Hand-over after the visit: tethered inspection ROV

The customer makes inspection gear and sells it from a catalogue to harbour offices, dam owners and small dive firms. Their users want to look at hulls, piles and intakes without sending a diver down. They need a compact, battery-powered underwater ROV with a camera and lights that one person can carry and fly. Volume is 250 a year.

What they asked for:
- Works at 100 m in fresh water and sea, in salt and harbour silt. IP68.
- At most 13 kg, and fits a case 540 x 380 x 260 mm inside, ready to dive.
- Moves ahead, sideways and up, and turns on the spot. At least 50 N of pull ahead.
- Electrical rating 19.2 V, 480 W.
- The camera looks from straight up to straight down while the vehicle stays level. They keep their present camera: 38 mm square, holes 34 mm apart, M12 lens, 28 mm from mounting face to lens tip.
- The battery may fly as hand luggage, so 100 Wh at most. Two hours of slow inspection on a charge. Swapped on a wet deck without tools.
- Their two-wire tether stays. Its connector screws into M16 x 1.5, and users haul on it with up to 250 N.
- Lifted by hand from the water, with a snatch of 230 N.
- Hovers near neutral, and can be trimmed for fresh water or sea. Users add sensors of up to 0.2 kg weight in water.
- A damaged propeller comes off on site with hand tools.

The maker is a precision machine shop with a small moulding side. They can't lay up composites, and will pay for eight moulds or forming tools at most.

# The design

**What the water and the user do to it**

At 100 m the pressure is 1.0 MPa. The snatch at the handle is 230 N, about twice the weight of an 11.6 kg vehicle. The tether pulls with 250 N, mostly aft but also sideways. Full power is 480 / 19.2 = 25 A.

**1. Six thrusters, four of them level at 32°**

Two aft thrusters and one upright one would be lighter, but can't push sideways. I use four level thrusters, toed 32° to the long axis, and two upright ones. At 45° the pull sideways would equal that ahead, but the pull ahead would fall by 17% (cos 45° against cos 32°). Nothing drives pitch; the user trims it with weights.

Each propeller sweeps 78.4 mm in an 80 mm throat round a 44.6 mm hub. For 21 N the ideal power is 21^1.5 / (2 √(1000 x 0.00346)) = 26 W. The motor gives 0.15 N m x 288 rad/s = 43 W at 2750 rpm, which leaves room for losses.

**2. No shaft through the pressure wall**

A lip seal would run in silt at 1.0 MPa, and a flooded motor would put its bearings there. So the motor stays dry in an aluminium can and drives the propeller by magnets, through a closed acetal cup. Acetal carries no eddy currents. Its 2 mm wall sees 2 x 13.5² / (13.5² - 11.5²) = 7 MPa. The coupling should slip near 0.5 N m, against 0.3 N m peak; that is an estimate.

The outer magnet runs 0.5 mm clear of the cup. A phenolic ring beside it runs 0.15 mm clear of a 316 sleeve, so the ring touches first. The propeller is PBT-GF30, which hardly swells in water; the ducts are PA6-GF30.

**3. A milled hull whose faces aim the thrusters**

A round tube is the better pressure vessel, but has no flat faces for six stalks and would need a frame round it. I mill a 6061 tub with 11 mm side walls. Its corner faces stand square to the stalks, and all six thruster axes lie 50.3 mm from the hull, so one stalk serves everywhere. The hull narrows to 129 mm between the upright ducts, and the lid lifts out past them with at least 2.6 mm to spare on each side.

The lid is 7 mm thick. As a strip resting on the notch and stern walls alone, 132 mm apart, it would see 0.75 x 1.0 x (132 / 7)² = 267 MPa, just under the 276 MPa yield. The side walls share the load; how much must be worked out as a plate on all its walls before release, and the lid made thicker if that falls short. This is the face that the pressure test must prove.

**4. A clear drum, with only the camera turning**

A dome would make a camera that looks straight up or down stare into its rim. Turning a whole pod needs a moving seal. So an acrylic tube, 128 mm outside and 114 mm inside, lies across the nose between two caps, and the camera turns inside it by 110° up and down. Hoop stress is 2 x 64² / (64² - 57²) = 10 MPa.

A gear motor on the carrier walks a 20-tooth pinion round a fixed 50-tooth gear. A head of 0.2 kg, 20 mm off balance, would need 0.04 N m; the drive gives 0.2. There is no brake: gear friction should hold it, which is to be tested. The caps close in at depth, so they stand on rubber grommets, and a wave spring behind one bearing yields with them.

**5. A battery with its own pressure tube**

A pack in the hull would mean opening the main seal on a wet deck. Instead, five pouch cells (5 x 3.85 V x 5 Ah = 96 Wh) sit in an 88 mm tube that slides through two rings onto a plug at the stern. Where the wall is 2 mm, hoop stress is 2 x 44² / (44² - 42²) = 23 MPa.

The tether enters the battery's rear cap. Its pull goes from the cap's shoulder into a foot, and through two M5 thumb screws into the rear ring and the rails. At the worst lever each screw takes 250 x 31 / 8 / 2 = 484 N, or 45 MPa in its 3.7 mm waist, where 316 yields at about 205 MPa. The rings take side pull, so the plug doesn't.

**6. Solid foam above, steel below**

A hollow float would be one more pressure hull. Rigid closed-cell foam needs no seal, and high up it keeps the vehicle upright. The skin is formed ABS, since lay-up is ruled out. It bears on the core at the four knob seats, and foaming epoxy fills the rest, which takes up the scatter of both.

The handle pulls on two anchors with 25 mm feet under the foam: even all 230 N on one foot's 368 mm² is 0.6 MPa, and the foam is rated beyond 150 m, or 1.5 MPa. Even as a straight bar on two supports, the 13 x 4 mm handle sees 230 x 104 / 4 / 34.7 = 172 MPa, against 276 MPa yield.

Two steel trim weights of 16 cm³ weigh about 0.11 kg each in water and bolt anywhere along the rails' 20 mm hole pitch. Two nose rods add 27 g each.

**7. Leads**

- Three phase leads per thruster run dry through its hollow stalk.
- The camera head's two leads coil like clock springs against the caps.
- The tether's pair passes through the battery and its plug.
- Each light's lead is tied along the side brace and plugs in under the hull.

**Making 250 a year**

- Hull, lid, cradles, foot and handle: milled 6061, anodised.
- Cans, stalks, caps, tube and knobs: turned, so that seats and seals run true; then milled or drilled in jigs.
- Ducts and propellers: injection moulded, in four moulds. One front mould serves level and upright ducts.
- Float core and cheeks: foam risen in two moulds. Float skin: formed over one plug.
- Small floats: milled from slab, without tooling.
- Camera carrier, lead guard and cell holders: printed in PA12.
- Braces, tray and light lids: cut from 5052 sheet; the braces are also bent.
- Bought: motors, magnets, bearings, bushes, O-rings, cells, connectors, camera, modem and sensors.

**Putting it together**

1. Bond the stator in its can; add rotor, rear duct, barrier cup, propeller and front duct.
2. Fit ports, anodes, the nose rods' clamps and stalks to the hull, then the closed camera drum.
3. Push the thrusters on their stalks, leads first, and lock each with its tail eye.
4. Fit cheeks, tray, drivers and control board; close the lid; test by vacuum.
5. Add posts, small floats, braces, lights, rails, rings and trim.
6. Slide in the battery, lower the float over its four posts and screw the knobs on. Test under pressure, and trim in a tank.

**Against the brief**

- 100 m, IP68: to be tested; the lid has the least margin.
- Silt and salt: to be tested; the wet bearings will wear, and a run in silty salt water must show how soon they need changing.
- Case: met with the tether unplugged. 481 long, 228 high, 333 wide over the lights and 344 over the ties of their leads.
- 13 kg: met at 11.6 kg.
- Ways of moving: met, but hard heave tilts the vehicle, because the upright pair stands ahead of its centre of mass; how far is still to be worked out from that lever and the righting moment.
- 50 N ahead: to be tested. The front pair gives 2 x 21 x 0.85 = 36 N; the rear pair must add 14 N in reverse.
- 19.2 V, 480 W: met, with six motors of 80 W. A charge then lasts under 12 minutes.
- Camera: met, 110° each way. Theirs fits: 38 mm square, holes 34 mm apart, 28 mm from mounting face to lens tip.
- Battery: 96 Wh, met. Two hours: 96 / 40 W = 2.4 h, if inspection takes the 40 W that I estimate; to be tested. Swap without tools: two thumb screws, so met if the tether's own plug comes off by hand, since it must move to the fresh battery; I have to ask the customer.
- Tether: thread met; 250 N aft met at the latch by the sum above; the same pull sideways on rings and rails is to be tested.
- Handle, 230 N: met in bar and foam by the sums under 6.
- Neutral trim: to be tested. I estimate 11.2 kg as built, within the 11.6 kg that I specify, against 11.24 litres. The sea adds about 0.3 kg of lift, which two more weights mostly cancel.
- Sensors of 0.2 kg: to be tested; taking off all trim frees 0.27 kg, but the balance must be set again.
- Propeller: met, with four duct screws, after the float and a cheek or the battery are off. A whole thruster means opening the hull, since its leads end there.
- Tooling: met, seven of eight. No lay-up.

design.py (build123d, millimetres) builds the pieces and their assembly, and ends with product, the parts list, where each made piece names the folder of its shop programs. Its other words: bodies: what moves as one, the first standing still; joins: how the copies of a body hold; joints: a tree, each at 0 in the pose drawn; couples: gears, screws, belts and cables; cables: drawn only; order: each copy with the way it comes from, and how far; show: about six seconds of the product at work; yearly: how many are made in a year; spec: the ratings, loads, sizes and flows of such a product; drives: what moves each axis; tools: tool points with their payload. Part 1 of 4:

FILE: design.py
"""Inspection six magnetically coupled thrusters, a tilting camera in a clear drum, a battery tube and a float."""

import functools
import math
from typing import NamedTuple

from build123d import *


def sin(degrees):
    return math.sin(math.radians(degrees))


def cos(degrees):
    return math.cos(math.radians(degrees))


def tan(degrees):
    return math.tan(math.radians(degrees))


class Bore(NamedTuple):
    """A drilled hole: its mouth, its way in, the drill and the depth of its full diameter."""
    at: tuple
    along: tuple
    d: float
    depth: float
    thread: float = 0  # major diameter
    thread_depth: float = 0
    pitch: float = 0
    sink: float = 0  # mouth of a 90 degree countersink
    reamed: bool = False
    point: float = 118


class Groove(NamedTuple):
    """A turned groove from the diameter of the land to that of its root."""
    land: float
    root: float
    z: float
    width: float


class Screwed(NamedTuple):
    """A turned thread about z."""
    male: bool
    d: float
    pitch: float
    z0: float
    z1: float


PITCH = {1.6: 0.35, 2: 0.4, 2.5: 0.45, 3: 0.5, 4: 0.7, 5: 0.8, 6: 1, 8: 1.25}
CLEAR = {1.6: 1.8, 2: 2.4, 2.5: 2.9, 3: 3.4, 4: 4.5, 5: 5.5, 6: 6.6}
GLAND = {1: (0.8, 1.3), 1.5: (1.2, 2), 2: (1.6, 2.5)}  # O-ring cord: depth and width of its groove, a fifth of squeeze
UP, DOWN, FORE, AFT = (0, 0, 1), (0, 0, -1), (0, -1, 0), (0, 1, 0)
SIDES = (1, -1)
EDGE_BREAK = 0.3  # on turned rims that a hand meets
ON_BASE = (Align.CENTER, Align.CENTER, Align.MIN)


def tapped(at, along, size, depth, pitch=0, through=False):
    """A tapped hole: blind ones are drilled three pitches deeper than their thread."""
    pitch = pitch or PITCH[size]
    return Bore(at, along, round(size - pitch, 1 if size > 3 else 2), depth + (0 if through else 3 * pitch), size, depth, pitch)


def gland(bore, z, cord, play=0.05):
    """The groove for an O-ring on a spigot that enters this bore."""
    depth, width = GLAND[cord]
    return Groove(bore - play, bore - 2 * depth, z, width)


def mirrored(points):
    """Points of the right half, and their twins on the left."""
    return [(side * x, *rest) for x, *rest in points for side in (SIDES if x else (1,))]


# ---- Layout ----
AXIS_Z = 80  # level thrusters and camera drum
TOE = 32  # level thrusters to the long axis
MOUTH_X, MOUTH_Y = 83, 181  # mouths of the level ducts
LIFT_X, LIFT_Y, LIFT_Z = 115, -7, 162  # mouths of the upright ducts
DRUM_Y = -123.5
CAMERA_DIP, CAMERA_SWEEP = 13, 110

# ---- Thruster: z runs from the duct's mouth to the tail, +x is the outer side. Turned outlines are (diameter, z) or (diameter, z, arc radius) ----
STRUTS = 5
DUCT_R, THROAT_R, DUCT_SEAM, DUCT_END, DUCT_WALL = 47.5, 40, 25, 40, 2
DUCT_FRONT_SKIN = [(42.6, 1), (43, 7), (44.3, 14), (46.4, 20.5), (DUCT_R, DUCT_SEAM)]  # (radius, z)
DUCT_REAR_SKIN = [(DUCT_R, DUCT_SEAM), (47.2, 30), (46.2, 35), (44.5, 39.2)]
DUCT_LIP_IN, DUCT_SEAM_IN, DUCT_INLET_IN = 40.7, 40.25, 42.6
DUCT_RIM = (44.9, 46.1, 1.2)  # the tongue that centres the halves: inner radius, outer radius, height
GATE_PAD = (4, 1.6)  # a flat beside the seam, toward the hull, on which the front half's gate is trimmed: width, height
DUCT_FRONT_HOLLOW = [(42.2, DUCT_SEAM + 1), (42.4, 18.5), (43.6, 18.5), (44.8, 22.5), (44.9, DUCT_SEAM + 1)]
DUCT_REAR_HOLLOW = [(42.2, DUCT_SEAM - 2), (42.6, 36), (44.1, 36), (DUCT_RIM[0], DUCT_SEAM), (DUCT_RIM[0], DUCT_SEAM - 2)]
DUCT_SCREW_R, DUCT_BOSS_D, DUCT_BOSS_END, DUCT_PILOT = 43.3, 5.6, 38.5, (1.7, 7)
DUCT_SCREWS = [Rot(0, 0, 360 * k / STRUTS) * Pos(DUCT_SCREW_R, 0) for k in range(1, STRUTS)]  # one at each strut but the lug's, which the brace covers
DOME_R, DOME_APEX, DOME_END = 22.6, -9, 12
FRONT_STRUT = (4.2, 3.4, 1.5)  # width at its back, at its nose, z of its nose
STRUT_BLEND, STRUT_FLARE, STRUT_FOOT = 1.2, 3, (6.6, 5.6, 0.9)  # it blends into the dome, and over so much of its length flares into the wall
REAR_STRUT = (3.2, 2.6, 39.4)
DOME_BOSS = [(8.4, DOME_APEX + 1.5), (8, -2.5)]  # leaves the propeller 0.5 of end play
DOME_SLOT = 2  # across the boss: it leads air and water past the pin
DOME_VENT = Bore((0, 0, DOME_APEX), UP, 3.5, 4, sink=6)  # lets the air out of an upright dome, so that its bushes run wet; the pin can't pass it
PIN_D, PIN_Z, PIN_LENGTH = 4, -5, 20  # ISO 2338; pressed into the cup, and shut in by the dome
LUG_R, LUG_Z, LUG_TILT, LUG_WIDTH, LUG_END, LUG_EDGE_R = 48, 32, 16, (31.5, 29), 39.5, 2
LUG_HOLE_Y, LUG_PILOT, LUG_POCKET = 10.3, (4, 5), (4.5, 4, 10.5)  # pocket: y, width, depth
COLLAR_Z, CAN_FACE, COLLAR_END, CUP_FLANGE_END = 33, 37.5, 46.5, 35
COLLAR_OUTSIDE = [(45.2, COLLAR_Z), (44.8, 43), (42.4, COLLAR_END)]
COLLAR_BORE = [(41.6, COLLAR_Z), (41.5, CUP_FLANGE_END), (37, CUP_FLANGE_END), (37, CAN_FACE), (40.2, CAN_FACE), (40.5, COLLAR_END)]  # the cup's O-ring passes it clear
KEY_WIDTH, KEY_DEPTH, KEY_LENGTH, KEY_PLAY = 5, 0.8, 5, 0.2  # a keyway in the can's skin clocks the duct, and leaves the seal's bore and lead-in whole

CAN_D, CAN_ROUND, CAN_END, TAIL_D = 40, 109, 126.3, 20
CAN_OUTSIDE = [(CAN_D - 0.8, CAN_FACE), (CAN_D, CAN_FACE + 0.4), (CAN_D, CAN_ROUND), (TAIL_D, CAN_END, CAN_D / 2)]
CUP_SEAT_D, CUP_THREAD_D, CUP_END = 36, 35, 51
CARRIER_D, CARRIER_END = 33.5, 54
STATOR_D, STATOR_BORE, STACK, WINDING = 32, 18, (58, 78), (29, 55, 81)  # frameless 32 mm motor
ROTOR_D, ROTOR_BORE, ROTOR_Z = 17, 7, (57, 79)
MOTOR_BEARING = (5, 13, 4)  # 695
FRONT_BEARING_Z, REAR_BEARING_Z = 42, 82
JOURNAL = MOTOR_BEARING[0] + 0.005  # k5
MOTOR_SPRING = (12.8, 10.4, 1)  # wave washer behind the rear bearing: outside, bore, fitted height
SPRING_FLOOR = REAR_BEARING_Z + MOTOR_BEARING[2] + MOTOR_SPRING[2]
CAN_SLACK = 0.3  # behind the cup, the carrier and the stalk: the cup clamps only the duct, and the spring keeps the carrier against it
CAN_BORE = [(CUP_SEAT_D + 0.8, CAN_FACE), (CUP_SEAT_D, CAN_FACE + 1.1), (CUP_SEAT_D, 42.5), (CUP_THREAD_D, 43), (CUP_THREAD_D, CUP_END + CAN_SLACK), (CARRIER_D, CUP_END + CAN_SLACK),
            (CARRIER_D, CARRIER_END + CAN_SLACK), (STATOR_D + 0.6, CARRIER_END + CAN_SLACK), (STATOR_D, CARRIER_END + CAN_SLACK + 0.3), (STATOR_D, STACK[1]), (30, STACK[1]), (30, REAR_BEARING_Z),
            (MOTOR_BEARING[1] + 0.6, REAR_BEARING_Z), (MOTOR_BEARING[1], REAR_BEARING_Z + 0.3), (MOTOR_BEARING[1], SPRING_FLOOR), (11.2, SPRING_FLOOR)]
CAN_THREAD = Screwed(False, CUP_THREAD_D, 1, 43, 49.4)
CAN_RELIEF = Groove(CUP_THREAD_D - 1.1, CUP_THREAD_D + 0.2, CAN_THREAD.z1, 1.6 + CAN_SLACK)
STALK_Z, STALK_D, STALK_PAST = 96, 16, 6  # the stalk enters the can from -x and ends past its axis
STALK_LEAD_IN = Bore((-CAN_D / 2, 0, STALK_Z), (1, 0, 0), 19.6, 0, point=60)  # a cone, deep enough to take the O-ring in all round the socket's saddle
TAIL_SEAL = (11.5, 1.2)  # seat of the O-ring under the tail eye
TAIL_THREAD = Screwed(False, 8, 1, 102.5, 117)
TAIL_HOLES = [Bore((0, 0, CAN_END), DOWN, TAIL_SEAL[0], TAIL_SEAL[1], point=180), Bore((0, 0, CAN_END), DOWN, TAIL_THREAD.d + 0.2, CAN_END - TAIL_THREAD.z1, point=180),
              tapped((0, 0, CAN_END), DOWN, TAIL_THREAD.d, CAN_END - TAIL_THREAD.z0, TAIL_THREAD.pitch)]
LEAD_X = 12.2  # the phase leads pass beside the rear bearing, in the first of seven holes that lighten the tail
TAIL_HOLLOWS = [Bore((LEAD_X * cos(angle), LEAD_X * sin(angle), REAR_BEARING_Z), UP, 5.5, 28) for angle in (0, 32, -32, 74, -74, 106, -106)]
LEAD_TURN = Bore((STALK_PAST + CAN_SLACK, 0, STALK_Z), (1, 0, 0), 12, 6.2)

CUP_NOSE, CUP_FRONT, CUP_D, CUP_BORE_D = 10, 16.3, 27, 23  # barrier between the dry and the wet magnets
WEAR_Z, WEAR_SEAT_D, WEAR_PRESS = 27.3, 27.4, 0.1  # the seat of the wear sleeve
WEAR_BEAD_D, WEAR_END_PLAY = 27.6, 0.1  # a bead keeps the sleeve off the magnet when cold and depth shrink its seat; the cup is chilled in dry ice to take the sleeve
WEAR_SEAT = Groove(WEAR_BEAD_D, WEAR_SEAT_D, WEAR_Z - WEAR_END_PLAY, COLLAR_Z - WEAR_Z + WEAR_END_PLAY)
CUP_OUTSIDE = [(10.4, CUP_NOSE), (11, CUP_NOSE + 0.3), (11, CUP_FRONT), (CUP_D - 1, CUP_FRONT), (CUP_D, CUP_FRONT + 0.5), (CUP_D, WEAR_Z - 0.8), (WEAR_BEAD_D, WEAR_Z - 0.4),
               (WEAR_BEAD_D, COLLAR_Z), (41, COLLAR_Z), (41, CUP_FLANGE_END),
               (CUP_SEAT_D - 0.08, CUP_FLANGE_END), (CUP_SEAT_D - 0.08, 41.8), (CUP_THREAD_D, 42.3), (CUP_THREAD_D, CUP_END - 0.9), (CUP_THREAD_D - 1.8, CUP_END)]
CUP_BORE = [(CUP_BORE_D, CUP_FRONT + 3), (CUP_BORE_D, CUP_END - 0.5), (CUP_BORE_D + 1, CUP_END)]
CUP_SEAL = gland(CUP_SEAT_D, 39, 1.5, 0.08)
CUP_THREAD = Screwed(True, CUP_THREAD_D, 1, 43.9, CUP_END)
CUP_RELIEF = Groove(CUP_THREAD_D, CUP_THREAD_D - 1.4, 42.3, 1.6)
CUP_PIN_HOLE = Bore((0, 0, CUP_NOSE), UP, PIN_D - 0.1, PIN_Z + PIN_LENGTH - CUP_NOSE, point=180)
CUP_SPANNER_HOLES = [Bore((0, side * 16, COLLAR_Z), UP, 2.5, 2.2) for side in SIDES]
CARRIER_OUTSIDE = [(19.4, 40.5), (20, 40.8), (20, CUP_END), (CARRIER_D - 0.04, CUP_END), (CARRIER_D - 0.04, CARRIER_END - 0.4), (CARRIER_D - 0.84, CARRIER_END)]
CARRIER_BORE = [(11.2, 40.5), (11.2, FRONT_BEARING_Z), (12.99, FRONT_BEARING_Z), (12.99, 46.5), (14, 47.5), (14, CARRIER_END)]
HUB_Z, HUB_END, HUB_SEAT = 20, 34.5, 4
SHAFT_OUTSIDE = [(3.4, HUB_Z + 0.2), (HUB_SEAT + 0.02, HUB_Z + 0.8), (HUB_SEAT + 0.02, HUB_END), (4.6, HUB_END), (JOURNAL, HUB_END + 0.4), (JOURNAL, 46), (6.4, 46), (ROTOR_BORE - 0.05, 46.4),
                 (ROTOR_BORE - 0.05, ROTOR_Z[1]), (9, ROTOR_Z[1]), (9, REAR_BEARING_Z - 0.6), (7, REAR_BEARING_Z - 0.6), (7, REAR_BEARING_Z), (JOURNAL, REAR_BEARING_Z), (JOURNAL, SPRING_FLOOR - 0.9), (4.4, SPRING_FLOOR - 0.6)]
INNER_MAGNET, OUTER_MAGNET = (22, 16, HUB_Z, 25), (40, 28, 15.5, 26.5)  # outside, bore, from, to; they slip at about 0.5 N m
HUB_OUTSIDE = [(15.2, HUB_Z), (15.95, HUB_Z + 0.4), (15.95, INNER_MAGNET[3]), (17, INNER_MAGNET[3]), (17, INNER_MAGNET[3] + 1), (9, INNER_MAGNET[3] + 1), (9, HUB_END)]
HUB_BORE = [(HUB_SEAT, HUB_Z), (HUB_SEAT, HUB_END - 0.4), (HUB_SEAT + 0.8, HUB_END)]

BLADES, BLADE_R, BLADE_ARC, BLADE_PITCH, BLADE_Z = 5, 39.2, 42, 60, 23.5  # about 21 N at 2750 rpm and the rated torque; the peak torque at 3900 rpm
BLADE_THICK = (3.4, 1.7, 0.9)  # along the axis: at the root, at the tip, at the edges
PROP_D, PROP_Z, PROP_END = 44.6, 13, 32
BUSH_D, BUSH_LENGTH, BUSH_FLANGE, BUSH_Z = 5.5, 4, (9.5, 0.7), (-0.5, 8.5)
BUSH_OVERSIZE, BUSH_BORE = 0.05, 4.12  # pressed in, the bore closes to 4.08 and runs 0.07 clear of the pin; the thrust washers keep the flanges home
MAGNET_KEYS, MAGNET_KEY = (18, 198), (2.4, 1)  # ribs in the hub drive through slots in the magnet's jacket: their angles; width, depth
PROP_OUTSIDE = [(9.6, BUSH_Z[0]), (9.9, 6.5), (16.2, 6.5), (16.6, PROP_Z), (PROP_D - 0.7, PROP_Z), (PROP_D, PROP_END)]
PROP_NOSE_SEAT = [(BUSH_D, BUSH_Z[0]), (BUSH_D, BUSH_Z[0] + BUSH_LENGTH - 0.6)]
PROP_BORE = [(PIN_D + 0.8, PROP_NOSE_SEAT[1][1]), (PIN_D + 0.9, BUSH_Z[1] - BUSH_LENGTH + 0.6), (BUSH_D, BUSH_Z[1] - BUSH_LENGTH + 0.6), (BUSH_D, BUSH_Z[1]), (12.2, BUSH_Z[1]), (12.6, OUTER_MAGNET[2]), (OUTER_MAGNET[0] + 0.05, OUTER_MAGNET[2]), (OUTER_MAGNET[0] + 0.6, PROP_END)]
PROP_WINDOWS, PROP_WINDOW = 10, (8, 18.6, 17.2)  # they flush the hub and bare the magnet's steel jacket: width, inner radius, z of their floor
HUB_VENTS, HUB_VENT = 3, (2, 6.2, 10)  # they let air out of the hub, and water in to its bearings: diameter, radius, z of their end
NOSE_RIB = (2.4, 7.6)  # one between each two vents, for balance; the first takes the gate, clear of the bush's flange: width, outer radius
# The magnet lies between the bushes and a second water bearing: a laminate ring in the hub runs on a steel sleeve on the cup, 0.15 clear where the magnet is 0.5.
# The ring is bonded on a mandrel that centres it on the bushes; three flutes pass the silt
WEAR_D, WEAR_PLAY, WEAR_RING_D, WEAR_FLUTES, WEAR_FLUTE = 29, 0.3, 40.3, 3, (3, 16.2)  # flute: width, radius of its floor
WEAR_SLEEVE_OUTSIDE = [(WEAR_D - 0.6, WEAR_Z), (WEAR_D, WEAR_Z + 0.4), (WEAR_D, COLLAR_Z)]
WEAR_SLEEVE_BORE = [(WEAR_SEAT_D - WEAR_PRESS, WEAR_Z), (WEAR_SEAT_D - WEAR_PRESS, COLLAR_Z - 0.4), (WEAR_SEAT_D + 0.5, COLLAR_Z)]
WEAR_RING_OUTSIDE = [(WEAR_RING_D - 0.8, OUTER_MAGNET[3]), (WEAR_RING_D, OUTER_MAGNET[3] + 0.4), (WEAR_RING_D, PROP_END)]
WEAR_RING_BORE = [(WEAR_D + WEAR_PLAY, OUTER_MAGNET[3]), (WEAR_D + WEAR_PLAY, PROP_END - 0.4), (WEAR_D + WEAR_PLAY + 0.8, PROP_END)]

EYE_COLLAR_END, EYE_THICK, EYE_HOLE = 131, 6, (3.5, 136.5)
EYE_NOSE_R = 2.6
EYE_POINT_D, EYE_POINT_Z = 6.5, 100.3  # the point locks the can on its stalk
EYE_THREAD = Screwed(True, TAIL_THREAD.d, TAIL_THREAD.pitch, 104.3, 121)
EYE_RELIEF = Groove(EYE_THREAD.d, EYE_POINT_D, EYE_THREAD.z1, 2)
EYE_OUTSIDE = [(EYE_POINT_D - 1, EYE_POINT_Z), (EYE_POINT_D - 0.04, EYE_POINT_Z + 0.5), (EYE_POINT_D - 0.04, EYE_THREAD.z0), (EYE_THREAD.d, EYE_THREAD.z0 + 0.8), (EYE_THREAD.d, CAN_END),
               (TAIL_D, CAN_END), (TAIL_D, EYE_COLLAR_END), (2 * EYE_NOSE_R * cos(TOE), EYE_COLLAR_END + (TAIL_D / 2 - EYE_NOSE_R * cos(TOE)) / tan(TOE))]
EYE_OUTSIDE += [(0, EYE_OUTSIDE[-1][1] + EYE_NOSE_R * (1 - sin(TOE)), EYE_NOSE_R)]
EYE_HOLES = [Bore((0, EYE_THICK / 2, EYE_HOLE[1]), FORE, EYE_HOLE[0], EYE_THICK)]

# ---- Hull: a milled tub with a keel, whose four corners face the level thrusters ----
HULL_FLOOR, HULL_TOP, HULL_WALL, HULL_SKIN = 53, 100, 11, 6
HULL_END, HULL_CORNER = 88, 116  # end faces and corner faces from the middle
THRUST_LINE = MOUTH_X * cos(TOE) + MOUTH_Y * sin(TOE)  # from the middle to a level thruster's axis
STAND_OFF = THRUST_LINE - HULL_CORNER  # from the hull to the axis of any thruster
HULL_SIDE, WAIST_Y, LOBE_X = LIFT_X - STAND_OFF, 35, 101  # the waist clears the lift ducts, so that the lid lifts straight off between them
NOTCH_X, NOTCH_Y, HORN_WALL = 34, -56, 15.5  # room for the drum; the walls beside it hold the ways for its leads
KEEL_X, KEEL_Z, KEEL_GAP_X = 51, 25, 39  # beside the drum the keel is as wide as the rails
SUMP_X, LEDGE_X, LEDGE_Z = 46, 38.5, 42  # the tray lies on a ledge
CORNER_R, NOTCH_R, POCKET_R, SUMP_R = 4, 10, 7.5, 9.5
LID_THICK, LID_EAR_R = 7, 8
LID_TOP = HULL_TOP + LID_THICK
LID_SEAL = (2, 2.75, 2.5, 1.6)  # cord, middle of the groove from the pocket's wall, its width and depth
LID_RELIEF = (5.2, 0.15)  # the lid bears beside its screws only, so that it doesn't prise them as it sags at depth: width from the pocket's wall, depth
LID_SCREWS = mirrored([(0, -52.2), (41.5, -70), (68, -84.2), (88.5, -54.2), (60.9, -24), (60.9, 24), (88.5, 54.2), (73, 84.2), (22, 84.2)])
ANODE, ANODE_PLACES = (26, 11, 8), mirrored([(66, HULL_END - HULL_WALL / 2)])  # zinc, under the stern wall; its screw bonds it to the hull

STALK_SPIGOT, STALK_BORE, STALK_HOLLOW, STALK_FLANGE, STALK_SCREW_R = (12, 7), 6, 10, (31, 3.5), 11.7
STALK_LENGTH = STAND_OFF + STALK_PAST
STALK_SCREWS = [(STALK_SCREW_R * cos(a), STALK_SCREW_R * sin(a)) for a in range(45, 360, 90)]
STALK_OUTSIDE = [(STALK_SPIGOT[0] - 0.9, -STALK_SPIGOT[1]), (STALK_SPIGOT[0] - 0.05, 0.8 - STALK_SPIGOT[1]), (STALK_SPIGOT[0] - 0.05, 0), (STALK_FLANGE[0], 0), (STALK_FLANGE[0], STALK_FLANGE[1] - 0.4),
                 (STALK_FLANGE[0] - 0.8, STALK_FLANGE[1]), (STALK_D - 0.05, STALK_FLANGE[1]), (STALK_D - 0.05, STALK_LENGTH - 1), (STALK_D - 1.1, STALK_LENGTH)]
STALK_WAY = [(STALK_BORE, -STALK_SPIGOT[1]), (STALK_BORE, STALK_LENGTH)]
STALK_SEALS = [gland(STALK_SPIGOT[0], -4.8, 1.5), gland(STALK_D, STALK_LENGTH - 20, 1.5)]
STALK_ROOM = Bore((0, 0, STALK_LENGTH), DOWN, STALK_HOLLOW, STALK_LENGTH - 6)
STALK_HOLES = [*(Bore((x, y, 0), UP, CLEAR[3], STALK_FLANGE[1]) for x, y in STALK_SCREWS), Bore((STALK_D / 2, 0, STAND_OFF), (-1, 0, 0), EYE_POINT_D, 6, reamed=True)]

LEVEL_PLANES = [Plane((side * MOUTH_X, end * MOUTH_Y, AXIS_Z), x_dir=(side * cos(TOE), end * sin(TOE), 0), z_dir=(side * sin(TOE), -end * cos(TOE), 0)) for end in (-1, 1) for side in SIDES]
LIFT_PLANES = [Plane((side * LIFT_X, LIFT_Y, LIFT_Z), x_dir=(side, 0, 0), z_dir=DOWN) for side in SIDES]
THRUSTER_PLANES = LEVEL_PLANES + LIFT_PLANES
THRUSTER_NAMES = ["front port", "front starboard", "rear port", "rear starboard", "lift port", "lift starboard"]
RIGHT_HANDED = (0, 3, 4)  # pairs turn against each other
STALK_PLANES = [Plane(p.from_local_coords((-STAND_OFF, 0, STALK_Z)), x_dir=p.z_dir, z_dir=p.x_dir) for p in THRUSTER_PLANES]

# ---- Camera drum: a cap's z points outward from the window's end, its +x aft ----
WINDOW_D, WINDOW_BORE, WINDOW_HALF = 128, 114, 24.5
WINDOW_OUTSIDE = [(WINDOW_D - 0.8, -WINDOW_HALF), (WINDOW_D, 0.4 - WINDOW_HALF), (WINDOW_D, WINDOW_HALF - 0.4), (WINDOW_D - 0.8, WINDOW_HALF)]
WINDOW_INSIDE = [(WINDOW_BORE + 0.8, -WINDOW_HALF), (WINDOW_BORE, 0.8 - WINDOW_HALF), (WINDOW_BORE, WINDOW_HALF - 0.8), (WINDOW_BORE + 0.8, WINDOW_HALF)]
CAP_D, CAP_THICK, CAP_SPIGOT = 130.5, 8.5, 5
# The caps close in at depth, by up to 0.3 each at their lugs: so the lugs stand off the hull on rubber grommets, round steel spacers
GROMMET, DRUM_SPACER, DRUM_WASHER = (8.5, 5, 12, 1.5), (6, 4.3, 20), (12, 4.3, 1)  # grommet: body, its length, flange, its thickness; the others: outside, bore, length
LUG_FACE = -HULL_END - DRUM_Y - GROMMET[3]
CAP_LUG = (LUG_FACE - DRUM_SPACER[2] + 2 * GROMMET[3], LUG_FACE, 21, 25.5)  # from x, to x, half its height, z of its top
CAP_STOCK_D = 84  # the boss from which the lug is milled
CAP_OUTSIDE = [(WINDOW_BORE - 1, -CAP_SPIGOT), (WINDOW_BORE - 0.1, 0.6 - CAP_SPIGOT), (WINDOW_BORE - 0.1, 0), (CAP_D - 2 * EDGE_BREAK, 0), (CAP_D, EDGE_BREAK), (CAP_D, 1.2), (100, CAP_THICK, 20)]
CAP_RECESS = [(106, -CAP_SPIGOT), (106, 0)]
CAP_HOLLOW = (CAP_RECESS[0][0], 74, 0, 3)  # lightens the nose; a cap bears 100 MPa at full depth: outside, inside, from, to
CAP_SEAL = gland(WINDOW_BORE, -3.6, 2, 0.1)
PORT_Z, PORT_X, PORT_D, DRUM_SCREW_Y = 17.5, 25, 7, 14  # the camera lead's way and the two screws
SLEEVE_D, SLEEVE_ENDS, SLEEVE_PLAY = 10, (-6.5, 15.5), 0.15  # the lead's way from cap to hull; it rocks on its two O-rings and bears no load; z from the hull's face
SLEEVE_OUTSIDE = [(SLEEVE_D - 0.8, SLEEVE_ENDS[0]), (SLEEVE_D - SLEEVE_PLAY, SLEEVE_ENDS[0] + 0.4), (SLEEVE_D - SLEEVE_PLAY, SLEEVE_ENDS[1] - 0.4), (SLEEVE_D - 0.8, SLEEVE_ENDS[1])]
SLEEVE_BORE = [(5.5, z) for z in SLEEVE_ENDS]
SLEEVE_SEALS = [gland(SLEEVE_D, z, 1.5, SLEEVE_PLAY) for z in (SLEEVE_ENDS[0] + 1, SLEEVE_ENDS[1] - 3)]
SLEEVE_WAIST = Groove(SLEEVE_D - SLEEVE_PLAY, SLEEVE_D - 1, SLEEVE_ENDS[0] + 4, SLEEVE_ENDS[1] - SLEEVE_ENDS[0] - 8)
CHEEK_SCREW_R = 34
PIVOT_SEAT, STOP_R, STOP_PIN = (8, 4.5), 9, (3, 8)  # a dowel in each cap: one keys the gear, the other stops the head
CAP_PIVOT_HOLE = [(PIVOT_SEAT[0] + 0.6, 0), (PIVOT_SEAT[0], 0.3), (PIVOT_SEAT[0], PIVOT_SEAT[1])]
CAP_HOLES = [Bore((LUG_FACE, 0, PORT_Z), (-1, 0, 0), SLEEVE_D, 0.6 - SLEEVE_ENDS[0] - GROMMET[3], sink=SLEEVE_D + 1.2, reamed=True), Bore((LUG_FACE, 0, PORT_Z), (-1, 0, 0), PORT_D, LUG_FACE - PORT_X + 1),
             Bore((PORT_X, 0, 0), UP, PORT_D, PORT_Z + 3, sink=PORT_D + 3), Bore((STOP_R, 0, 0), UP, STOP_PIN[0] - 0.02, 5.2, reamed=True),
             *(Bore((LUG_FACE, side * DRUM_SCREW_Y, PORT_Z), (-1, 0, 0), GROMMET[0], LUG_FACE - CAP_LUG[0]) for side in SIDES),
             *(tapped((0, side * CHEEK_SCREW_R, CAP_THICK), DOWN, 3, 4.8) for side in SIDES)]
CAP_PLANES = [Plane((side * WINDOW_HALF, DRUM_Y, AXIS_Z), x_dir=AFT, z_dir=(side, 0, 0)) for side in SIDES]
DRUM_PORT_X = WINDOW_HALF + PORT_Z
CHEEK_D, CHEEK_THICK, CHEEK_DROP = 95, 13.3, 2
CHEEK_OUTSIDE = [(CHEEK_D, 0), (CHEEK_D - 4, 10.5), (CHEEK_D - 10.5, CHEEK_THICK, 3.5)]
CHEEK_NOTCH = (CAP_LUG[0] - 7.5, 24, 31)  # round the lug and its screws: from x, half its height; x where the cheek ends
CHEEK_SLOT, CHEEK_SEAT = 4, (8, 12)  # for a screw, and for its head: width, z. Unscrewed, the cheek slides off forward and frees the front duct

# ---- Camera head: origin on the drum's axis, the lens toward -y ----
HEAD_HALF, HEAD_WALL, HEAD_FRONT, HEAD_BACK, HEAD_PLATE = 20, 5, -9, 26, 5
HEAD_SIDE_HALF, HEAD_LOW, HEAD_TOP = 11, -33, 35
CAMERA_SIDE, CAMERA_HOLES, CAMERA_BACK, CAMERA_FACE = 38, 34, -11, -17  # 38 mm board camera with an M12 lens
LENS_HOLDER, LENS_D, LENS_TIP = (20, 6), 14, -39
CAMERA_SCREWS = [(x * CAMERA_HOLES / 2, z * CAMERA_HOLES / 2) for x in SIDES for z in SIDES]
CAMERA_TEST_HOLES = (13, *(-5 - 1.25 * k for k in range(5)))  # along its starboard edge
CAMERA_POST = (3.2, 7, 11)  # across its flats, length, stud
LASER_GAP, LASER_Z, LASER_D = 30, -24.5, 6
LASER_BLOCK = (39, 13.5, 8, -26.3)  # width, height, thickness, z of its middle
LASER_SCREWS = [(x * 4.4, LASER_BLOCK[3] + z * 3.5) for x in SIDES for z in SIDES]
HEAD_BOARD_D, HEAD_BOARD_SCREWS, HEAD_POST_D = 42, [(side * 16.5, -3) for side in SIDES], 6.5
BOARD = 1.6
MODULE, GEAR_TEETH, PINION_TEETH, BACKLASH = 0.5, 50, 20, 0.05
GEAR_CENTRES = MODULE * (GEAR_TEETH + PINION_TEETH) / 2
TILT_BEARING = (4, 9, 4)  # 684
TILT_SPRING = (8.8, 6.9, 1.5)  # behind the starboard bearing; it yields as the caps close in by 0.7 at full depth
GEAR_FACE = (-3.9, -1.6)  # along the cap's z
PIVOT_TIP = HEAD_HALF - TILT_BEARING[2] - WINDOW_HALF
PIVOT_NOSE = [(3.4, PIVOT_TIP), (TILT_BEARING[0], PIVOT_TIP + 0.3), (TILT_BEARING[0], HEAD_HALF - WINDOW_HALF), (5.4, HEAD_HALF - WINDOW_HALF), (5.4, GEAR_FACE[0])]
PIVOT_FOOT = [(12, GEAR_FACE[1]), (12, 0), (PIVOT_SEAT[0] + 0.03, 0), (PIVOT_SEAT[0] + 0.03, 3.6), (PIVOT_SEAT[0] - 0.6, 4.2)]
PIVOT_OUTSIDE = [*PIVOT_NOSE, (8, GEAR_FACE[0]), (8, GEAR_FACE[1]), *PIVOT_FOOT]
GEAR_OUTSIDE = [*PIVOT_NOSE, (MODULE * (GEAR_TEETH + 2), GEAR_FACE[0]), (MODULE * (GEAR_TEETH + 2), GEAR_FACE[1]), *PIVOT_FOOT]
GEAR_HOLES = [Bore((STOP_R, 0, GEAR_FACE[0]), UP, STOP_PIN[0] + 0.1, GEAR_FACE[1] - GEAR_FACE[0])]
TILT_SHAFT_D, TILT_SHAFT_FLAT, PINION_X, PINION_WIDTH = 3, 1, 20.4, 3.2  # the flat lies so far from the axis
PINION_PLAY = 0.04  # filled with retaining compound
PINION_OUTSIDE = [(MODULE * (PINION_TEETH + 2), 0), (MODULE * (PINION_TEETH + 2), PINION_WIDTH)]
PINION_LEAD_IN = [(TILT_SHAFT_D + 0.6, 0), (2 * TILT_SHAFT_FLAT, 0.8)]
TILT_MOTOR, TILT_MOTOR_SCREW = (10, 12, 32), 4.5  # N20 gear motor with encoder
TILT_MOTOR_PILOT = 4  # the gearbox's boss; its seat is reamed in one jig with those of the bearings, which sets the mesh
GUARD, GUARD_HUB, GUARD_ARC = (23.6, 24.8, 4.2), (6.2, 11.2, 1), 145  # a fence between the camera's lead and the pinion: inner radius, outer radius, height; either side of aft
STOP_RIB = (3, 4, 2.5)
LEAD_D, LEAD_MAST = 2, (13, 22, 7)  # a mast holds each lead to the head: x and z of its notch, its width
COIL_R, COIL_START, COIL_X = (32, 47), 45, WINDOW_HALF - 1.2  # each lead is coiled against its cap like a clock spring, from a saddle so far below aft
HEAD = Location((0, DRUM_Y, AXIS_Z), (CAMERA_DIP, 0, 0))

# ---- Side braces and lights: a light's z points outward from the brace, its +x forward ----
BRACE_X, BRACE_THICK, BRACE_HIGH, BRACE_BEND_R = 161, 3, 6, 3
BRACE_NOSE, BRACE_TIP, BRACE_TIP_TURN = 19, 12, 65
BRACE_PAD = (-14, 6, 15, 2)  # from, to along the brace, half its height, corner radius
LUG = Plane((LUG_R, 0, LUG_Z), x_dir=(sin(LUG_TILT), 0, -cos(LUG_TILT)), z_dir=(cos(LUG_TILT), 0, sin(LUG_TILT)))
LUG_PLANES = [Plane(p.location * LUG.location) for p in LEVEL_PLANES]
LIGHT_PLANES = [p.offset(BRACE_THICK) for p in LUG_PLANES[:2]]
BRACE_TURN = TOE - LUG_TILT
LIGHT_D, LIGHT_CORE_D, LIGHT_BASE, LIGHT_CORE_END, LIGHT_LID, LIGHT_END = 40, 31, 2, 16, 1, 18.6
LIGHT_MID = (LIGHT_BASE + LIGHT_CORE_END) / 2
LIGHT_MOUTH_D, LIGHT_STEP = 32, (12.2, 13.4)  # the sleeve is wider up to this cone, so that its gland hole passes clear over the outer O-ring
LIGHT_BODY_OUTSIDE = [(LIGHT_D - 3, 0), (LIGHT_D - 0.6, 1.2), (LIGHT_D - 0.6, LIGHT_BASE), (LIGHT_MOUTH_D - 0.06, LIGHT_BASE), (LIGHT_MOUTH_D - 0.06, LIGHT_STEP[0] - 0.4),
                      (LIGHT_CORE_D - 0.06, LIGHT_STEP[1] - 0.4), (LIGHT_CORE_D - 0.06, LIGHT_CORE_END - 0.3), (LIGHT_CORE_D - 0.6, LIGHT_CORE_END)]
LIGHT_SEALS = [gland(LIGHT_MOUTH_D, 2.6, 1, 0.06), gland(LIGHT_CORE_D, 13.9, 1, 0.06)]
LIGHT_SLEEVE_OUTSIDE = [(LIGHT_D, LIGHT_BASE), (LIGHT_D, LIGHT_END - 2.5), (LIGHT_D - 5, LIGHT_END, 2.5)]
LIGHT_SLEEVE_BORE = [(LIGHT_MOUTH_D + 0.6, LIGHT_BASE), (LIGHT_MOUTH_D, LIGHT_BASE + 0.5), (LIGHT_MOUTH_D, LIGHT_STEP[0]), (LIGHT_CORE_D, LIGHT_STEP[1]), (LIGHT_CORE_D, LIGHT_CORE_END),
                     (33, LIGHT_CORE_END), (33, LIGHT_END)]
LIGHT_LID_D = 32.6
LED_SEAT_X, LED_BAY, LED_BOARD = 8.5, 8.2, (23, 7.6, 1)
LIGHT_SCREWS = [(-9.2, side * 7.2) for side in SIDES]
LIGHT_LID_SCREWS = [(x, side * y) for x, y in ((5.5, 3.9), (-4, 12)) for side in SIDES]
LIGHT_GLAND_SEAT = 19.4  # a flat on the sleeve, under the lead's boot
WELL_X, WELL_D, WELL_DEEP = -1.5, 10, 13  # once the gland is tight, its lead and the LED board's pigtail are plugged together here
BUNG_D, BUNG_HIGH = 11, 4.5  # shuts the well, under the lid
BUNG_OUTSIDE = [(BUNG_D - 0.7, 0), (BUNG_D - 0.06, 0.4), (BUNG_D - 0.06, BUNG_HIGH)]
BUNG_SEAL, BUNG_HOLE = gland(BUNG_D, 1.2, 1, 0.06), tapped((0, 0, BUNG_HIGH), DOWN, 2, 1.8)  # a screw draws it out
LIGHT_WELL = [Bore((WELL_X, 0, LIGHT_CORE_END), DOWN, WELL_D, WELL_DEEP, point=180), Bore((WELL_X, 0, LIGHT_CORE_END), DOWN, BUNG_D, BUNG_HIGH, sink=BUNG_D + 0.8, point=180)]
LIGHT_BODY_HOLES = [*(Bore((x, y, LIGHT_CORE_END), DOWN, CLEAR[3], LIGHT_CORE_END) for x, y in LIGHT_SCREWS), *(tapped((x, y, LIGHT_CORE_END), DOWN, 2, 4.4) for x, y in LIGHT_LID_SCREWS),
                    *(Bore((0, side * LUG_HOLE_Y, 0), UP, 6.2, 2.6) for side in SIDES),
                    Bore((-LIGHT_MOUTH_D / 2, 0, LIGHT_MID), (1, 0, 0), 4.5, LIGHT_MOUTH_D / 2 + LED_SEAT_X), tapped((-LIGHT_MOUTH_D / 2, 0, LIGHT_MID), (1, 0, 0), 5, 7.5, 0.5)]
LIGHT_SLEEVE_HOLES = [Bore((-LIGHT_D / 2, 0, LIGHT_MID), (1, 0, 0), 9, LIGHT_D / 2 - LIGHT_GLAND_SEAT, point=180), Bore((-LIGHT_D / 2, 0, LIGHT_MID), (1, 0, 0), 5.2, 6)]
LIGHT_SOCKET = (76.5, -63)  # under the hull
LIGHT_LEAD_D, LEAD_TIE_Y = 7, -103  # the braided lead is tied to the brace here
PLUG_LOW = 9  # where the light's lead leaves its plug

# ---- Float ----
FLOAT_RIM, FLOAT_TOP, FLOAT_CROWN, FLOAT_CROWN_Y = 126, 201.5, 980, 25
FLOAT_FLANK, FLOAT_DRAFT, FLOAT_EDGE_R, FLOAT_SKIN = 150.5, 1.5, 6.5, 1.2
# Forming and foaming stray by 1.5 between them at the float's ends: so the shell bears on the four knob seats only, and a closed-cell foaming epoxy of 0.3 g/cm3 fills the rest
FLOAT_GLUE = (2, 1, 0.1)  # at the walls, under the crown, on the seats
TIP_R, SHOULDER_R, HIP_R, STERN_R = 19, 20, 30, 54
BAY_X, BAY_R, BAY_FLAT = 66.8, 44, 7  # round the lift ducts
CHANNEL_X, CHANNEL_LEAN, CHANNEL_R = 34.5, 10, 5  # between the lobes
RAMP_Y, RAMP_SLOPE = -115, 42
DRUM_GAP = (33.5, -94.5, 7.5)  # trimmed out of the ramp: half its width, its end, corner radius
KNOBS = mirrored([(86.7, -80), (48.7, 85)])
KNOB_Z, KNOB_BOSS, KNOB_BOSS_R, KNOB_BLEND = 199, (36, 41, 188), 4, 1.5  # the seats: diameter on top, diameter at z; their rounding; their blend into the deck
KNOB_D, KNOB_HIGH, KNOB_FLUTES, FLUTE_D, FLUTE_DEEP = 35, 6.2, 16, 6, 1
KNOB_THREAD = Screwed(True, 8, PITCH[8], -13, -2)
KNOB_RELIEF = Groove(KNOB_THREAD.d, 6.2, KNOB_THREAD.z1, 2)
KNOB_OUTSIDE = [(6.2, KNOB_THREAD.z0), (KNOB_THREAD.d, KNOB_THREAD.z0 + 0.9), (KNOB_THREAD.d, 0), (KNOB_D - 1, 0), (KNOB_D, 0.5), (KNOB_D, KNOB_HIGH - 1.5), (KNOB_D - 3, KNOB_HIGH, 1.5)]
POST_D, POST_HIGH, POST_FLATS = 12, KNOB_Z - 0.5 - LID_TOP, (11, 6)  # overtightened, a knob seats on its post before the foam is crushed
POST_STUD = (6, 16, 6.5)  # size, length, depth in the lid
POST_OUTSIDE = [(POST_D - 0.6, 0), (POST_D, 0.3), (POST_D, POST_HIGH - 0.5), (POST_D - 1, POST_HIGH)]
POST_HOLES = [tapped((0, 0, 0), UP, POST_STUD[0], 11), tapped((0, 0, POST_HIGH), DOWN, KNOB_THREAD.d, 15)]
HANDLE_Y, HANDLE_SCREW_GAP, HANDLE_LENGTH, HANDLE_WIDTH = 35, 104, 118, 13
HANDLE_Z, HANDLE_TOP, HANDLE_THICK, HANDLE_FOOT, HANDLE_CORNER_R = 202, 228, 4, 13.5, 3
HANDLE_SCREWS = [(0, HANDLE_Y + end * HANDLE_SCREW_GAP / 2) for end in SIDES]
ANCHOR_D, ANCHOR_FOOT, ANCHOR_HIGH = 10, (25, 3), HANDLE_Z - FLOAT_RIM  # carries the handle's pull under the foam
ANCHOR_OUTSIDE = [(ANCHOR_FOOT[0], 0), (ANCHOR_FOOT[0], ANCHOR_FOOT[1]), (ANCHOR_D, ANCHOR_FOOT[1]), (ANCHOR_D, ANCHOR_HIGH - 0.4), (ANCHOR_D - 0.8, ANCHOR_HIGH)]
ANCHOR_HOLE = tapped((0, 0, ANCHOR_HIGH), DOWN, 5, 12)
DECK_INSERTS = mirrored([(57.5, -138), (57.5, -88), (33, -21), (14.7, 109), (14.7, 138)])  # for sonar and positioning brackets
INSERT, INSERT_SEAT = (4, 6), (4.1, 8)  # diameter, length; its seat, which is drilled into the foam through the shell's hole once the two are glued
DECK_VENTS, VENT_D, VENT_GLUE = mirrored([(20, 168)]), 14, 0.12  # the glue lies under the flange
VENT_OUTSIDE = [(VENT_D - 1, -12), (VENT_D - 0.2, -11.5), (VENT_D - 0.2, 0), (21.5, 0), (21.5, 1), (18.5, 2.5, 1.5)]
VENT_BORE = [(10, -12), (10, 1), (13, 2.5)]
PLINTH = [(48, -88), (48, -158), (71, -158), (122, -77), (112, -62), (84, -55), (63, -27), (63, 13), (84, 41), (112, 49), (125, 72), (34, 218)]  # the foam stands on the lid

# ---- Foam round the hull ----
# With all foam and trim the vehicle weighs 11.21 kg and displaces 11.24 litres: it lies level, and rises by 0.03 kg in fresh water and 0.31 kg in the sea
BELLY_FLOAT = ([(-85, 11), (0, 2), (113, 2), (113, KEEL_Z), (-35, KEEL_Z), (-59, 19), (-59, 54), (-85, 22)], 60)  # behind the drum, between the rails: its outline from the side, its width
WING_BAY_X = round(HULL_SIDE - 1.5)  # clear of the flange of the lift thruster's stalk, which hangs under the hull's edge
WING_FLOAT = ([(KEEL_X, -52), (67, -52), (67, -32), (WING_BAY_X, -22), (WING_BAY_X, 7), (77, 16), (102, 56), (91, 75), (KEEL_X, 75)], 33)  # behind a trim clamp: its plan, its height; turned over, it serves the other side
SHOULDER_FLOAT = ([(51, -HULL_END), (51, -142), (85, -HULL_END)], 57)  # two beside the drum and two beside the battery, likewise

# ---- Battery tube: z runs aft from the front cap's face ----
BATTERY_Y, BATTERY_Z, BATTERY_D, BATTERY_BORE = 94, 70, 88, 81
BATTERY_CAP, BATTERY_TUBE, BATTERY_SPIGOT = 4, 109, 16
BATTERY_MOUTH_D = 82  # wider than the bore, so that the O-ring passes clear of the screws' holes
CAP_SCREW_Z, CAP_SCREW_SINK = 5, 7.2  # the caps push straight in, and four screws hold each: from the tube's end; their heads lie under its skin
CAP_SCREW_WAYS = [Vector(cos(angle), sin(angle), 0) for angle in range(0, 360, 90)]
TUBE_OUTSIDE = [(BATTERY_D - 0.6, 0), (BATTERY_D, 0.3), (BATTERY_D, BATTERY_TUBE - 0.3), (BATTERY_D - 0.6, BATTERY_TUBE)]
TUBE_MOUTH = [(BATTERY_MOUTH_D + 0.8, 0), (BATTERY_MOUTH_D, 0.8), (BATTERY_MOUTH_D, 8), (BATTERY_BORE, 9.5), (BATTERY_BORE, 23), (84, 27)]  # thinner between the cell holders
TUBE_BORE = TUBE_MOUTH + [(d, BATTERY_TUBE - z) for d, z in TUBE_MOUTH[::-1]]
TUBE_HOLES = [Bore(tuple(way * BATTERY_D / 2 + (0, 0, z)), tuple(-way), CLEAR[3], 3.5, sink=CAP_SCREW_SINK) for z in (CAP_SCREW_Z, BATTERY_TUBE - CAP_SCREW_Z) for way in CAP_SCREW_WAYS]

SPIGOT_OUTSIDE = [(BATTERY_BORE - 0.9, -BATTERY_SPIGOT), (BATTERY_BORE - 0.08, 0.8 - BATTERY_SPIGOT), (BATTERY_BORE - 0.08, -7.9), (BATTERY_MOUTH_D - 0.08, -7.4), (BATTERY_MOUTH_D - 0.08, 0),
                  (BATTERY_D - 2 * EDGE_BREAK, 0), (BATTERY_D, EDGE_BREAK)]
SPIGOT_SEAL = gland(BATTERY_BORE, 2 - BATTERY_SPIGOT, 2, 0.08)  # both caps: z points out of the tube
SPIGOT_BORE = [(74, -BATTERY_SPIGOT), (74, -8), (63, -8)]
SPIGOT_HOLES = [tapped(tuple(way * BATTERY_MOUTH_D / 2 - (0, 0, CAP_SCREW_Z)), tuple(-way), 3, 6.2) for way in CAP_SCREW_WAYS]
FRONT_CAP_OUTSIDE = [*SPIGOT_OUTSIDE, (BATTERY_D, 1), (BATTERY_D - 5, BATTERY_CAP)]
FRONT_CAP_THREAD, PLUG_THREAD = Screwed(False, 27, 1.5, -3, BATTERY_CAP), (16, 1.5)  # the live side is the socket, on the battery; the plug is on the hull
# The socket's insert floats on rubber in its shell, further than the dowelled rings (0.1) and their play (0.25) let the nose stray: so the plug bears no side load
SOCKET_LENGTH, SOCKET_FLANGE, SOCKET_INSERT, SOCKET_FLOAT = 14, (33, 3), (20, 11), 0.6  # flange: diameter, height; insert: diameter, depth
FRONT_CAP_BORE = [*SPIGOT_BORE, (SPIGOT_BORE[-1][0], FRONT_CAP_THREAD.z0), (FRONT_CAP_THREAD.d, FRONT_CAP_THREAD.z0), (FRONT_CAP_THREAD.d, BATTERY_CAP)]
VALVE_PORT = tapped((0, 26, BATTERY_CAP), DOWN, 10, BATTERY_CAP - FRONT_CAP_THREAD.z0, 1, through=True)
STERN_Y = BATTERY_Y + BATTERY_CAP + BATTERY_TUBE
REAR_CAP_END, REAR_NECK_Z, FOOT_SEAT_D, FOOT_Z, FOOT_THICK = 43, 31, 84, 3, 10  # the tether's pull passes from the cap's shoulder to the foot behind it
REAR_CAP_OUTSIDE = [*SPIGOT_OUTSIDE, (BATTERY_D, FOOT_Z - EDGE_BREAK), (BATTERY_D - 2 * EDGE_BREAK, FOOT_Z), (FOOT_SEAT_D, FOOT_Z), (FOOT_SEAT_D, FOOT_Z + FOOT_THICK),
                    (40, REAR_NECK_Z, 28), (40, REAR_CAP_END - 1), (38, REAR_CAP_END)]
REAR_CAP_THREAD = Screwed(False, 16, 1.5, REAR_NECK_Z, REAR_CAP_END)
REAR_CAP_BORE = [*SPIGOT_BORE, (SPIGOT_BORE[-1][0], 3), (56, 4.5), (56, 20), (34, 27), (18, 27), (18, REAR_CAP_THREAD.z0), (16, REAR_CAP_THREAD.z0), (16, REAR_CAP_END)]
REAR_CAP_HOLES = [*SPIGOT_HOLES, tapped((0, -FOOT_SEAT_D / 2, FOOT_Z + FOOT_THICK / 2), AFT, 5, 9.2)]
TETHER_SOCKET = [(16, -10), (16, 0), (28, 0), (28, 10), (34, 10), (36, 11), (36, 26), (34, 27)]
CELLS, CELL, CELL_EDGE_R = 5, (10, 54, 70), 2.5  # pouch cells: thickness, width, length with their poles folded flat
CELL_PAD = (1, 1.5)  # foam between them, for their swelling: fitted, free
CELL_PITCH = CELL[0] + CELL_PAD[0]
CELLS_X = [(k - (CELLS - 1) / 2) * CELL_PITCH for k in range(CELLS)]
TAB, POLE_Y, TERMINAL_TAB = (10, 0.3), 15, 8  # strip: width, thickness; the poles from the cell's middle; both legs of a terminal tab
HOLDER_D, HOLDER_HIGH, HOLDER_FLOOR, HOLDER_WALL, WRAP = BATTERY_BORE - 1, 14, 2, 1.4, 0.25  # the wrap insulates the pack from its tube
HOLDER_POCKET, CELL_Z = CELL[1] + 0.4, 2.5  # closed all round; the cells stand on its ledges, and their tabs lie free between these
TAB_ROOM, TAB_SLOT = 48, 5  # between the ledges; for the terminal tabs and the balancer's leads
LEAD_WAY_D, LEAD_WAY_R = 7, 32.5  # beside the cells
PACK_LENGTH = 2 * CELL_Z + CELL[2]
HOLDER_KEY, KEY_X, KEY_Y = [(2, -13), (2.8, -12.4), (2.8, -7.5), (4.8, -6.5), (4.8, 0)], 29.5, 17  # a finger on each holder enters a hole in its cap, so that the pack can't turn
FRONT_KEY_HOLE, REAR_KEY_HOLE = (Bore((side * KEY_X, side * KEY_Y, SPIGOT_BORE[-1][1]), UP, 3, 5.5, sink=3.8) for side in SIDES)
CUSHION = (80, 74, 3)  # foam ring before the pack, squeezed to 2
FRONT_CAP_PLANE = Plane((0, BATTERY_Y + BATTERY_CAP, BATTERY_Z), x_dir=(1, 0, 0), z_dir=FORE)
REAR_CAP_PLANE = Plane((0, STERN_Y, BATTERY_Z), x_dir=(-1, 0, 0), z_dir=AFT)
TUBE_PLANE = Plane(FRONT_CAP_PLANE.origin, x_dir=(1, 0, 0), z_dir=AFT)
BMS = (44, 20, 12)  # with its plug

# ---- Rails, cradles, trim ----
RAIL_X, RAIL_WIDTH, RAIL_FRONT, RAIL_REAR, RAIL_RAKE = 45, 12, -95, 233, 37
RAIL_TAIL_R = 8  # leads the battery's foot onto the rail
RAIL_SCREWS_Y, RAIL_COUNTERBORE = (-40, 0, 60), (8, 5)
RAIL_PITCH = 20
RAIL_CROSS_Y = range(-50, 191, RAIL_PITCH)
RAIL_SLOT = (8, 12)  # lightens the rail between its holes
RAIL_NOSE_Z = (6, 19)
CRADLE_THICK, CRADLE_R, CRADLE_BORE, CRADLE_LEAD_IN = 10, 48.5, BATTERY_D + 0.3, 1.5  # two closed rings take the tether's side pull
CRADLES_Y = (120, STERN_Y + FOOT_Z - CRADLE_THICK / 2)
RAIL_SLOTS_Y = [y for y in range(-60, 181, RAIL_PITCH) if y not in RAIL_SCREWS_Y + CRADLES_Y]
RAIL_DOWEL, RAIL_DOWEL_FIT = (6, 4.3, 6), (-0.02, 0.03)  # hollow, round a screw: outside, bore, length; its seat in the rail, and in hull or cradle
RAIL_DOWELS_Y = (RAIL_SCREWS_Y[0], RAIL_SCREWS_Y[-1], *CRADLES_Y)  # they line the rings up with the hull's plug
BELLY_X, BELLY_LOW = 30, 11  # of cradles and foot: the trim weights pass beside them
GUIDE_D, GUIDE_PIN, GUIDE_ANGLE = 8, (5, 7), 35  # two rods carry the battery's nose from ring to ring: their ends; either side of straight down
GUIDE_LENGTH = CRADLES_Y[1] - CRADLES_Y[0] - CRADLE_THICK
GUIDES = mirrored([((CRADLE_BORE + GUIDE_D) / 2 * sin(GUIDE_ANGLE), BATTERY_Z - (CRADLE_BORE + GUIDE_D) / 2 * cos(GUIDE_ANGLE))])
GUIDE_END = [(GUIDE_PIN[0] - 0.9, -GUIDE_PIN[1]), (GUIDE_PIN[0] - 0.05, 0.5 - GUIDE_PIN[1]), (GUIDE_PIN[0] - 0.05, 0), (GUIDE_D, 0)]
GUIDE_OUTSIDE = GUIDE_END + [(d, GUIDE_LENGTH - z) for d, z in GUIDE_END[::-1]]
FOOT_PLAY, FOOT_TOP = 0.2, 42  # the foot's shoulders ride on the rails, which keys the battery within 0.3 degrees before its socket meets the plug
LATCHES, LATCH_THREAD = mirrored([(19, 19)]), 7  # (x, z) of two thumb screws; undone, their threads draw back into the foot and stay there


def rail_nose(z):
    return RAIL_FRONT + (KEEL_Z - z) * tan(RAIL_RAKE)


def dowel_seat(at, along, fit):
    return Bore(at, along, RAIL_DOWEL[0] + fit, RAIL_DOWEL[2] / 2 + 0.3, sink=RAIL_DOWEL[0] + 0.6, reamed=True)


RAIL_NOSE_WAY = (0, cos(RAIL_RAKE), sin(RAIL_RAKE))
RAIL_SCREW_HOLES = [Bore((0, y, 0), UP, CLEAR[4], KEEL_Z) for y in RAIL_SCREWS_Y + CRADLES_Y]
RAIL_SCREW_SEATS = [Bore(hole.at, UP, *RAIL_COUNTERBORE, point=180) for hole in RAIL_SCREW_HOLES]
RAIL_HOLES = [*(Bore((RAIL_WIDTH / 2, y, KEEL_Z / 2), (-1, 0, 0), 5, RAIL_WIDTH) for y in RAIL_CROSS_Y), *(dowel_seat((0, y, KEEL_Z), DOWN, RAIL_DOWEL_FIT[0]) for y in RAIL_DOWELS_Y),
              *(tapped((0, rail_nose(z), z), RAIL_NOSE_WAY, 3, depth) for z, depth in zip(RAIL_NOSE_Z, (8, 5)))]
CRADLE_HOLES = [*(tapped((side * RAIL_X, KEEL_Z, CRADLE_THICK / 2), AFT, 4, 12) for side in SIDES), *(dowel_seat((side * RAIL_X, KEEL_Z, CRADLE_THICK / 2), AFT, RAIL_DOWEL_FIT[1]) for side in SIDES),
                *(Bore((x, z, CRADLE_THICK), DOWN, GUIDE_PIN[0], CRADLE_THICK) for x, z in GUIDES),
                *(tapped((x, z, 0), UP, 5, CRADLE_THICK, through=True)._replace(sink=6) for x, z in LATCHES)]
FOOT_HOLES = [*(tapped((x, z, 0), UP, 5, FOOT_THICK, through=True) for x, z in LATCHES), *(Bore((x, z, FOOT_THICK), DOWN, CLEAR[5], LATCH_THREAD + 0.2) for x, z in LATCHES),
              Bore((0, BELLY_LOW, FOOT_THICK / 2), AFT, CLEAR[5], BATTERY_Z - FOOT_SEAT_D / 2 - BELLY_LOW + 1)]
# Each trim weight weighs 110 g in water. Moved along the rails' holes, the pair pitches the nose 6 degrees down or 3 up; two more are added for the sea
WEIGHT, WEIGHT_Y = (8, 100, 20), 110
WEIGHT_HOLES = [tapped((WEIGHT[0] / 2, end * RAIL_PITCH, 0), (-1, 0, 0), 4, WEIGHT[0], through=True) for end in SIDES]
TRIM_D, TRIM_X, TRIM_Z, TRIM_FRONT, TRIM_LENGTH = 10, 58, 38.5, -112, 50  # nose weights of 27 g in water, which come out for a light payload
TRIM_OUTSIDE = [(TRIM_D - 1, 0), (TRIM_D, 0.5), (TRIM_D, TRIM_LENGTH - 0.5), (TRIM_D - 1, TRIM_LENGTH)]
CLAMP_Y, CLAMP_LENGTH, CLAMP_WIDTH, CLAMP_LOW, CLAMP_SCREW_Y, CLAMP_SCREW_Z = -72, 32, 14, 22.5, 9.5, 29
CLAMP_SECTION = [(0, CLAMP_LOW), (CLAMP_WIDTH, CLAMP_LOW), (CLAMP_WIDTH, 45), (2, 52.5), (0, 52.5)]  # (out from the keel, z)
CLAMP_COUNTERBORE = (7.5, 4.2)
CLAMP_HOLES = [Bore((TRIM_X - KEEL_X, -CLAMP_LENGTH / 2, TRIM_Z), AFT, TRIM_D + 0.1, CLAMP_LENGTH), tapped((TRIM_X - KEEL_X, 0, CLAMP_LOW), UP, 4, TRIM_Z - CLAMP_LOW - 3, through=True)]
CLAMP_SCREW_HOLES = [Bore((CLAMP_WIDTH, end * CLAMP_SCREW_Y, CLAMP_SCREW_Z), (-1, 0, 0), CLEAR[4], CLAMP_WIDTH) for end in SIDES]
CLAMP_SCREW_SEATS = [Bore(hole.at, hole.along, *CLAMP_COUNTERBORE, point=180) for hole in CLAMP_SCREW_HOLES]

# ---- Inside the hull ----
POCKET_FLOOR, SUMP_FLOOR = HULL_FLOOR + HULL_SKIN, KEEL_Z + HULL_SKIN
TRAY_THICK, TRAY_SIZE, TRAY_Y = 3, (91, 121), (NOTCH_Y + HULL_END) / 2
TRAY_NOTCH = (20, 16, 5)  # at each end, for the leads from below: x, width, depth
PAD_THICK, SPACER_D = 1, 6  # a spacer under each screw sets how far the pad is squeezed
DRIVER_SIZE, DRIVER_X, DRIVER_PITCH, DRIVER_HOLE_X = (44, 36), 22.8, 37.5, 19.2
DRIVER_HOLES = mirrored([(DRIVER_HOLE_X, 0)])
DRIVER_PLACES = [(side * DRIVER_X, TRAY_Y + row * DRIVER_PITCH) for row in (-1, 1, 0) for side in SIDES]  # in the order of the thrusters
DRIVER_SCREWS, LEDGE_SCREWS = ([(x + math.copysign(DRIVER_HOLE_X, way * x), y) for x, y in DRIVER_PLACES] for way in (-1, 1))  # the outer ones run on into the ledge
STANDOFFS, TRAY_SCREWS, STANDOFF = LEDGE_SCREWS[:4], LEDGE_SCREWS[4:], (5.5, 27, 12)  # across its flats, length, stud
MODULE_SIZE, MODULE_BASE, MODULE_HOLES = (46, 32, 9), 3, [(-19, 12), (19, -12)]  # modem and serial server, which hang under the tray
MODEM_Y, SERVER_Y, PROBE_Y = TRAY_Y + DRIVER_PITCH / 2, TRAY_Y - DRIVER_PITCH / 2, 62
CONTROL_SIZE, CONTROL_Y = (96, 108), 15
TRAY_TOP = LEDGE_Z + TRAY_THICK
BOARD_TOP = TRAY_TOP + PAD_THICK + BOARD
CONTROL_Z = BOARD_TOP + STANDOFF[1]
# Places on the boards. All sockets open upward but the battery's, which has 28 of bare board before it; on the control board, only leads with like pins have like plugs
POWER_SOCKET, POWER_PLUG, SIGNAL_SOCKET = 9.9, 17.6, 4.2  # heights: Micro-Fit 3.0, the same with its plug, JST GH and SH
DRIVER_PLUGS = {"motor": (0, 14.6), "feed": (-13.2, -14.6), "command": (17.8, -14.4)}
FEED_PLUGS = [(side * 42, y) for y in (-25, 0, -12.5) for side in SIDES]
COMMAND_PLUGS = [(4 + 7 * k, 50) for k in (4, 1, 5, 0, 3, 2)]
BATTERY_MOUTH = (20, 23)
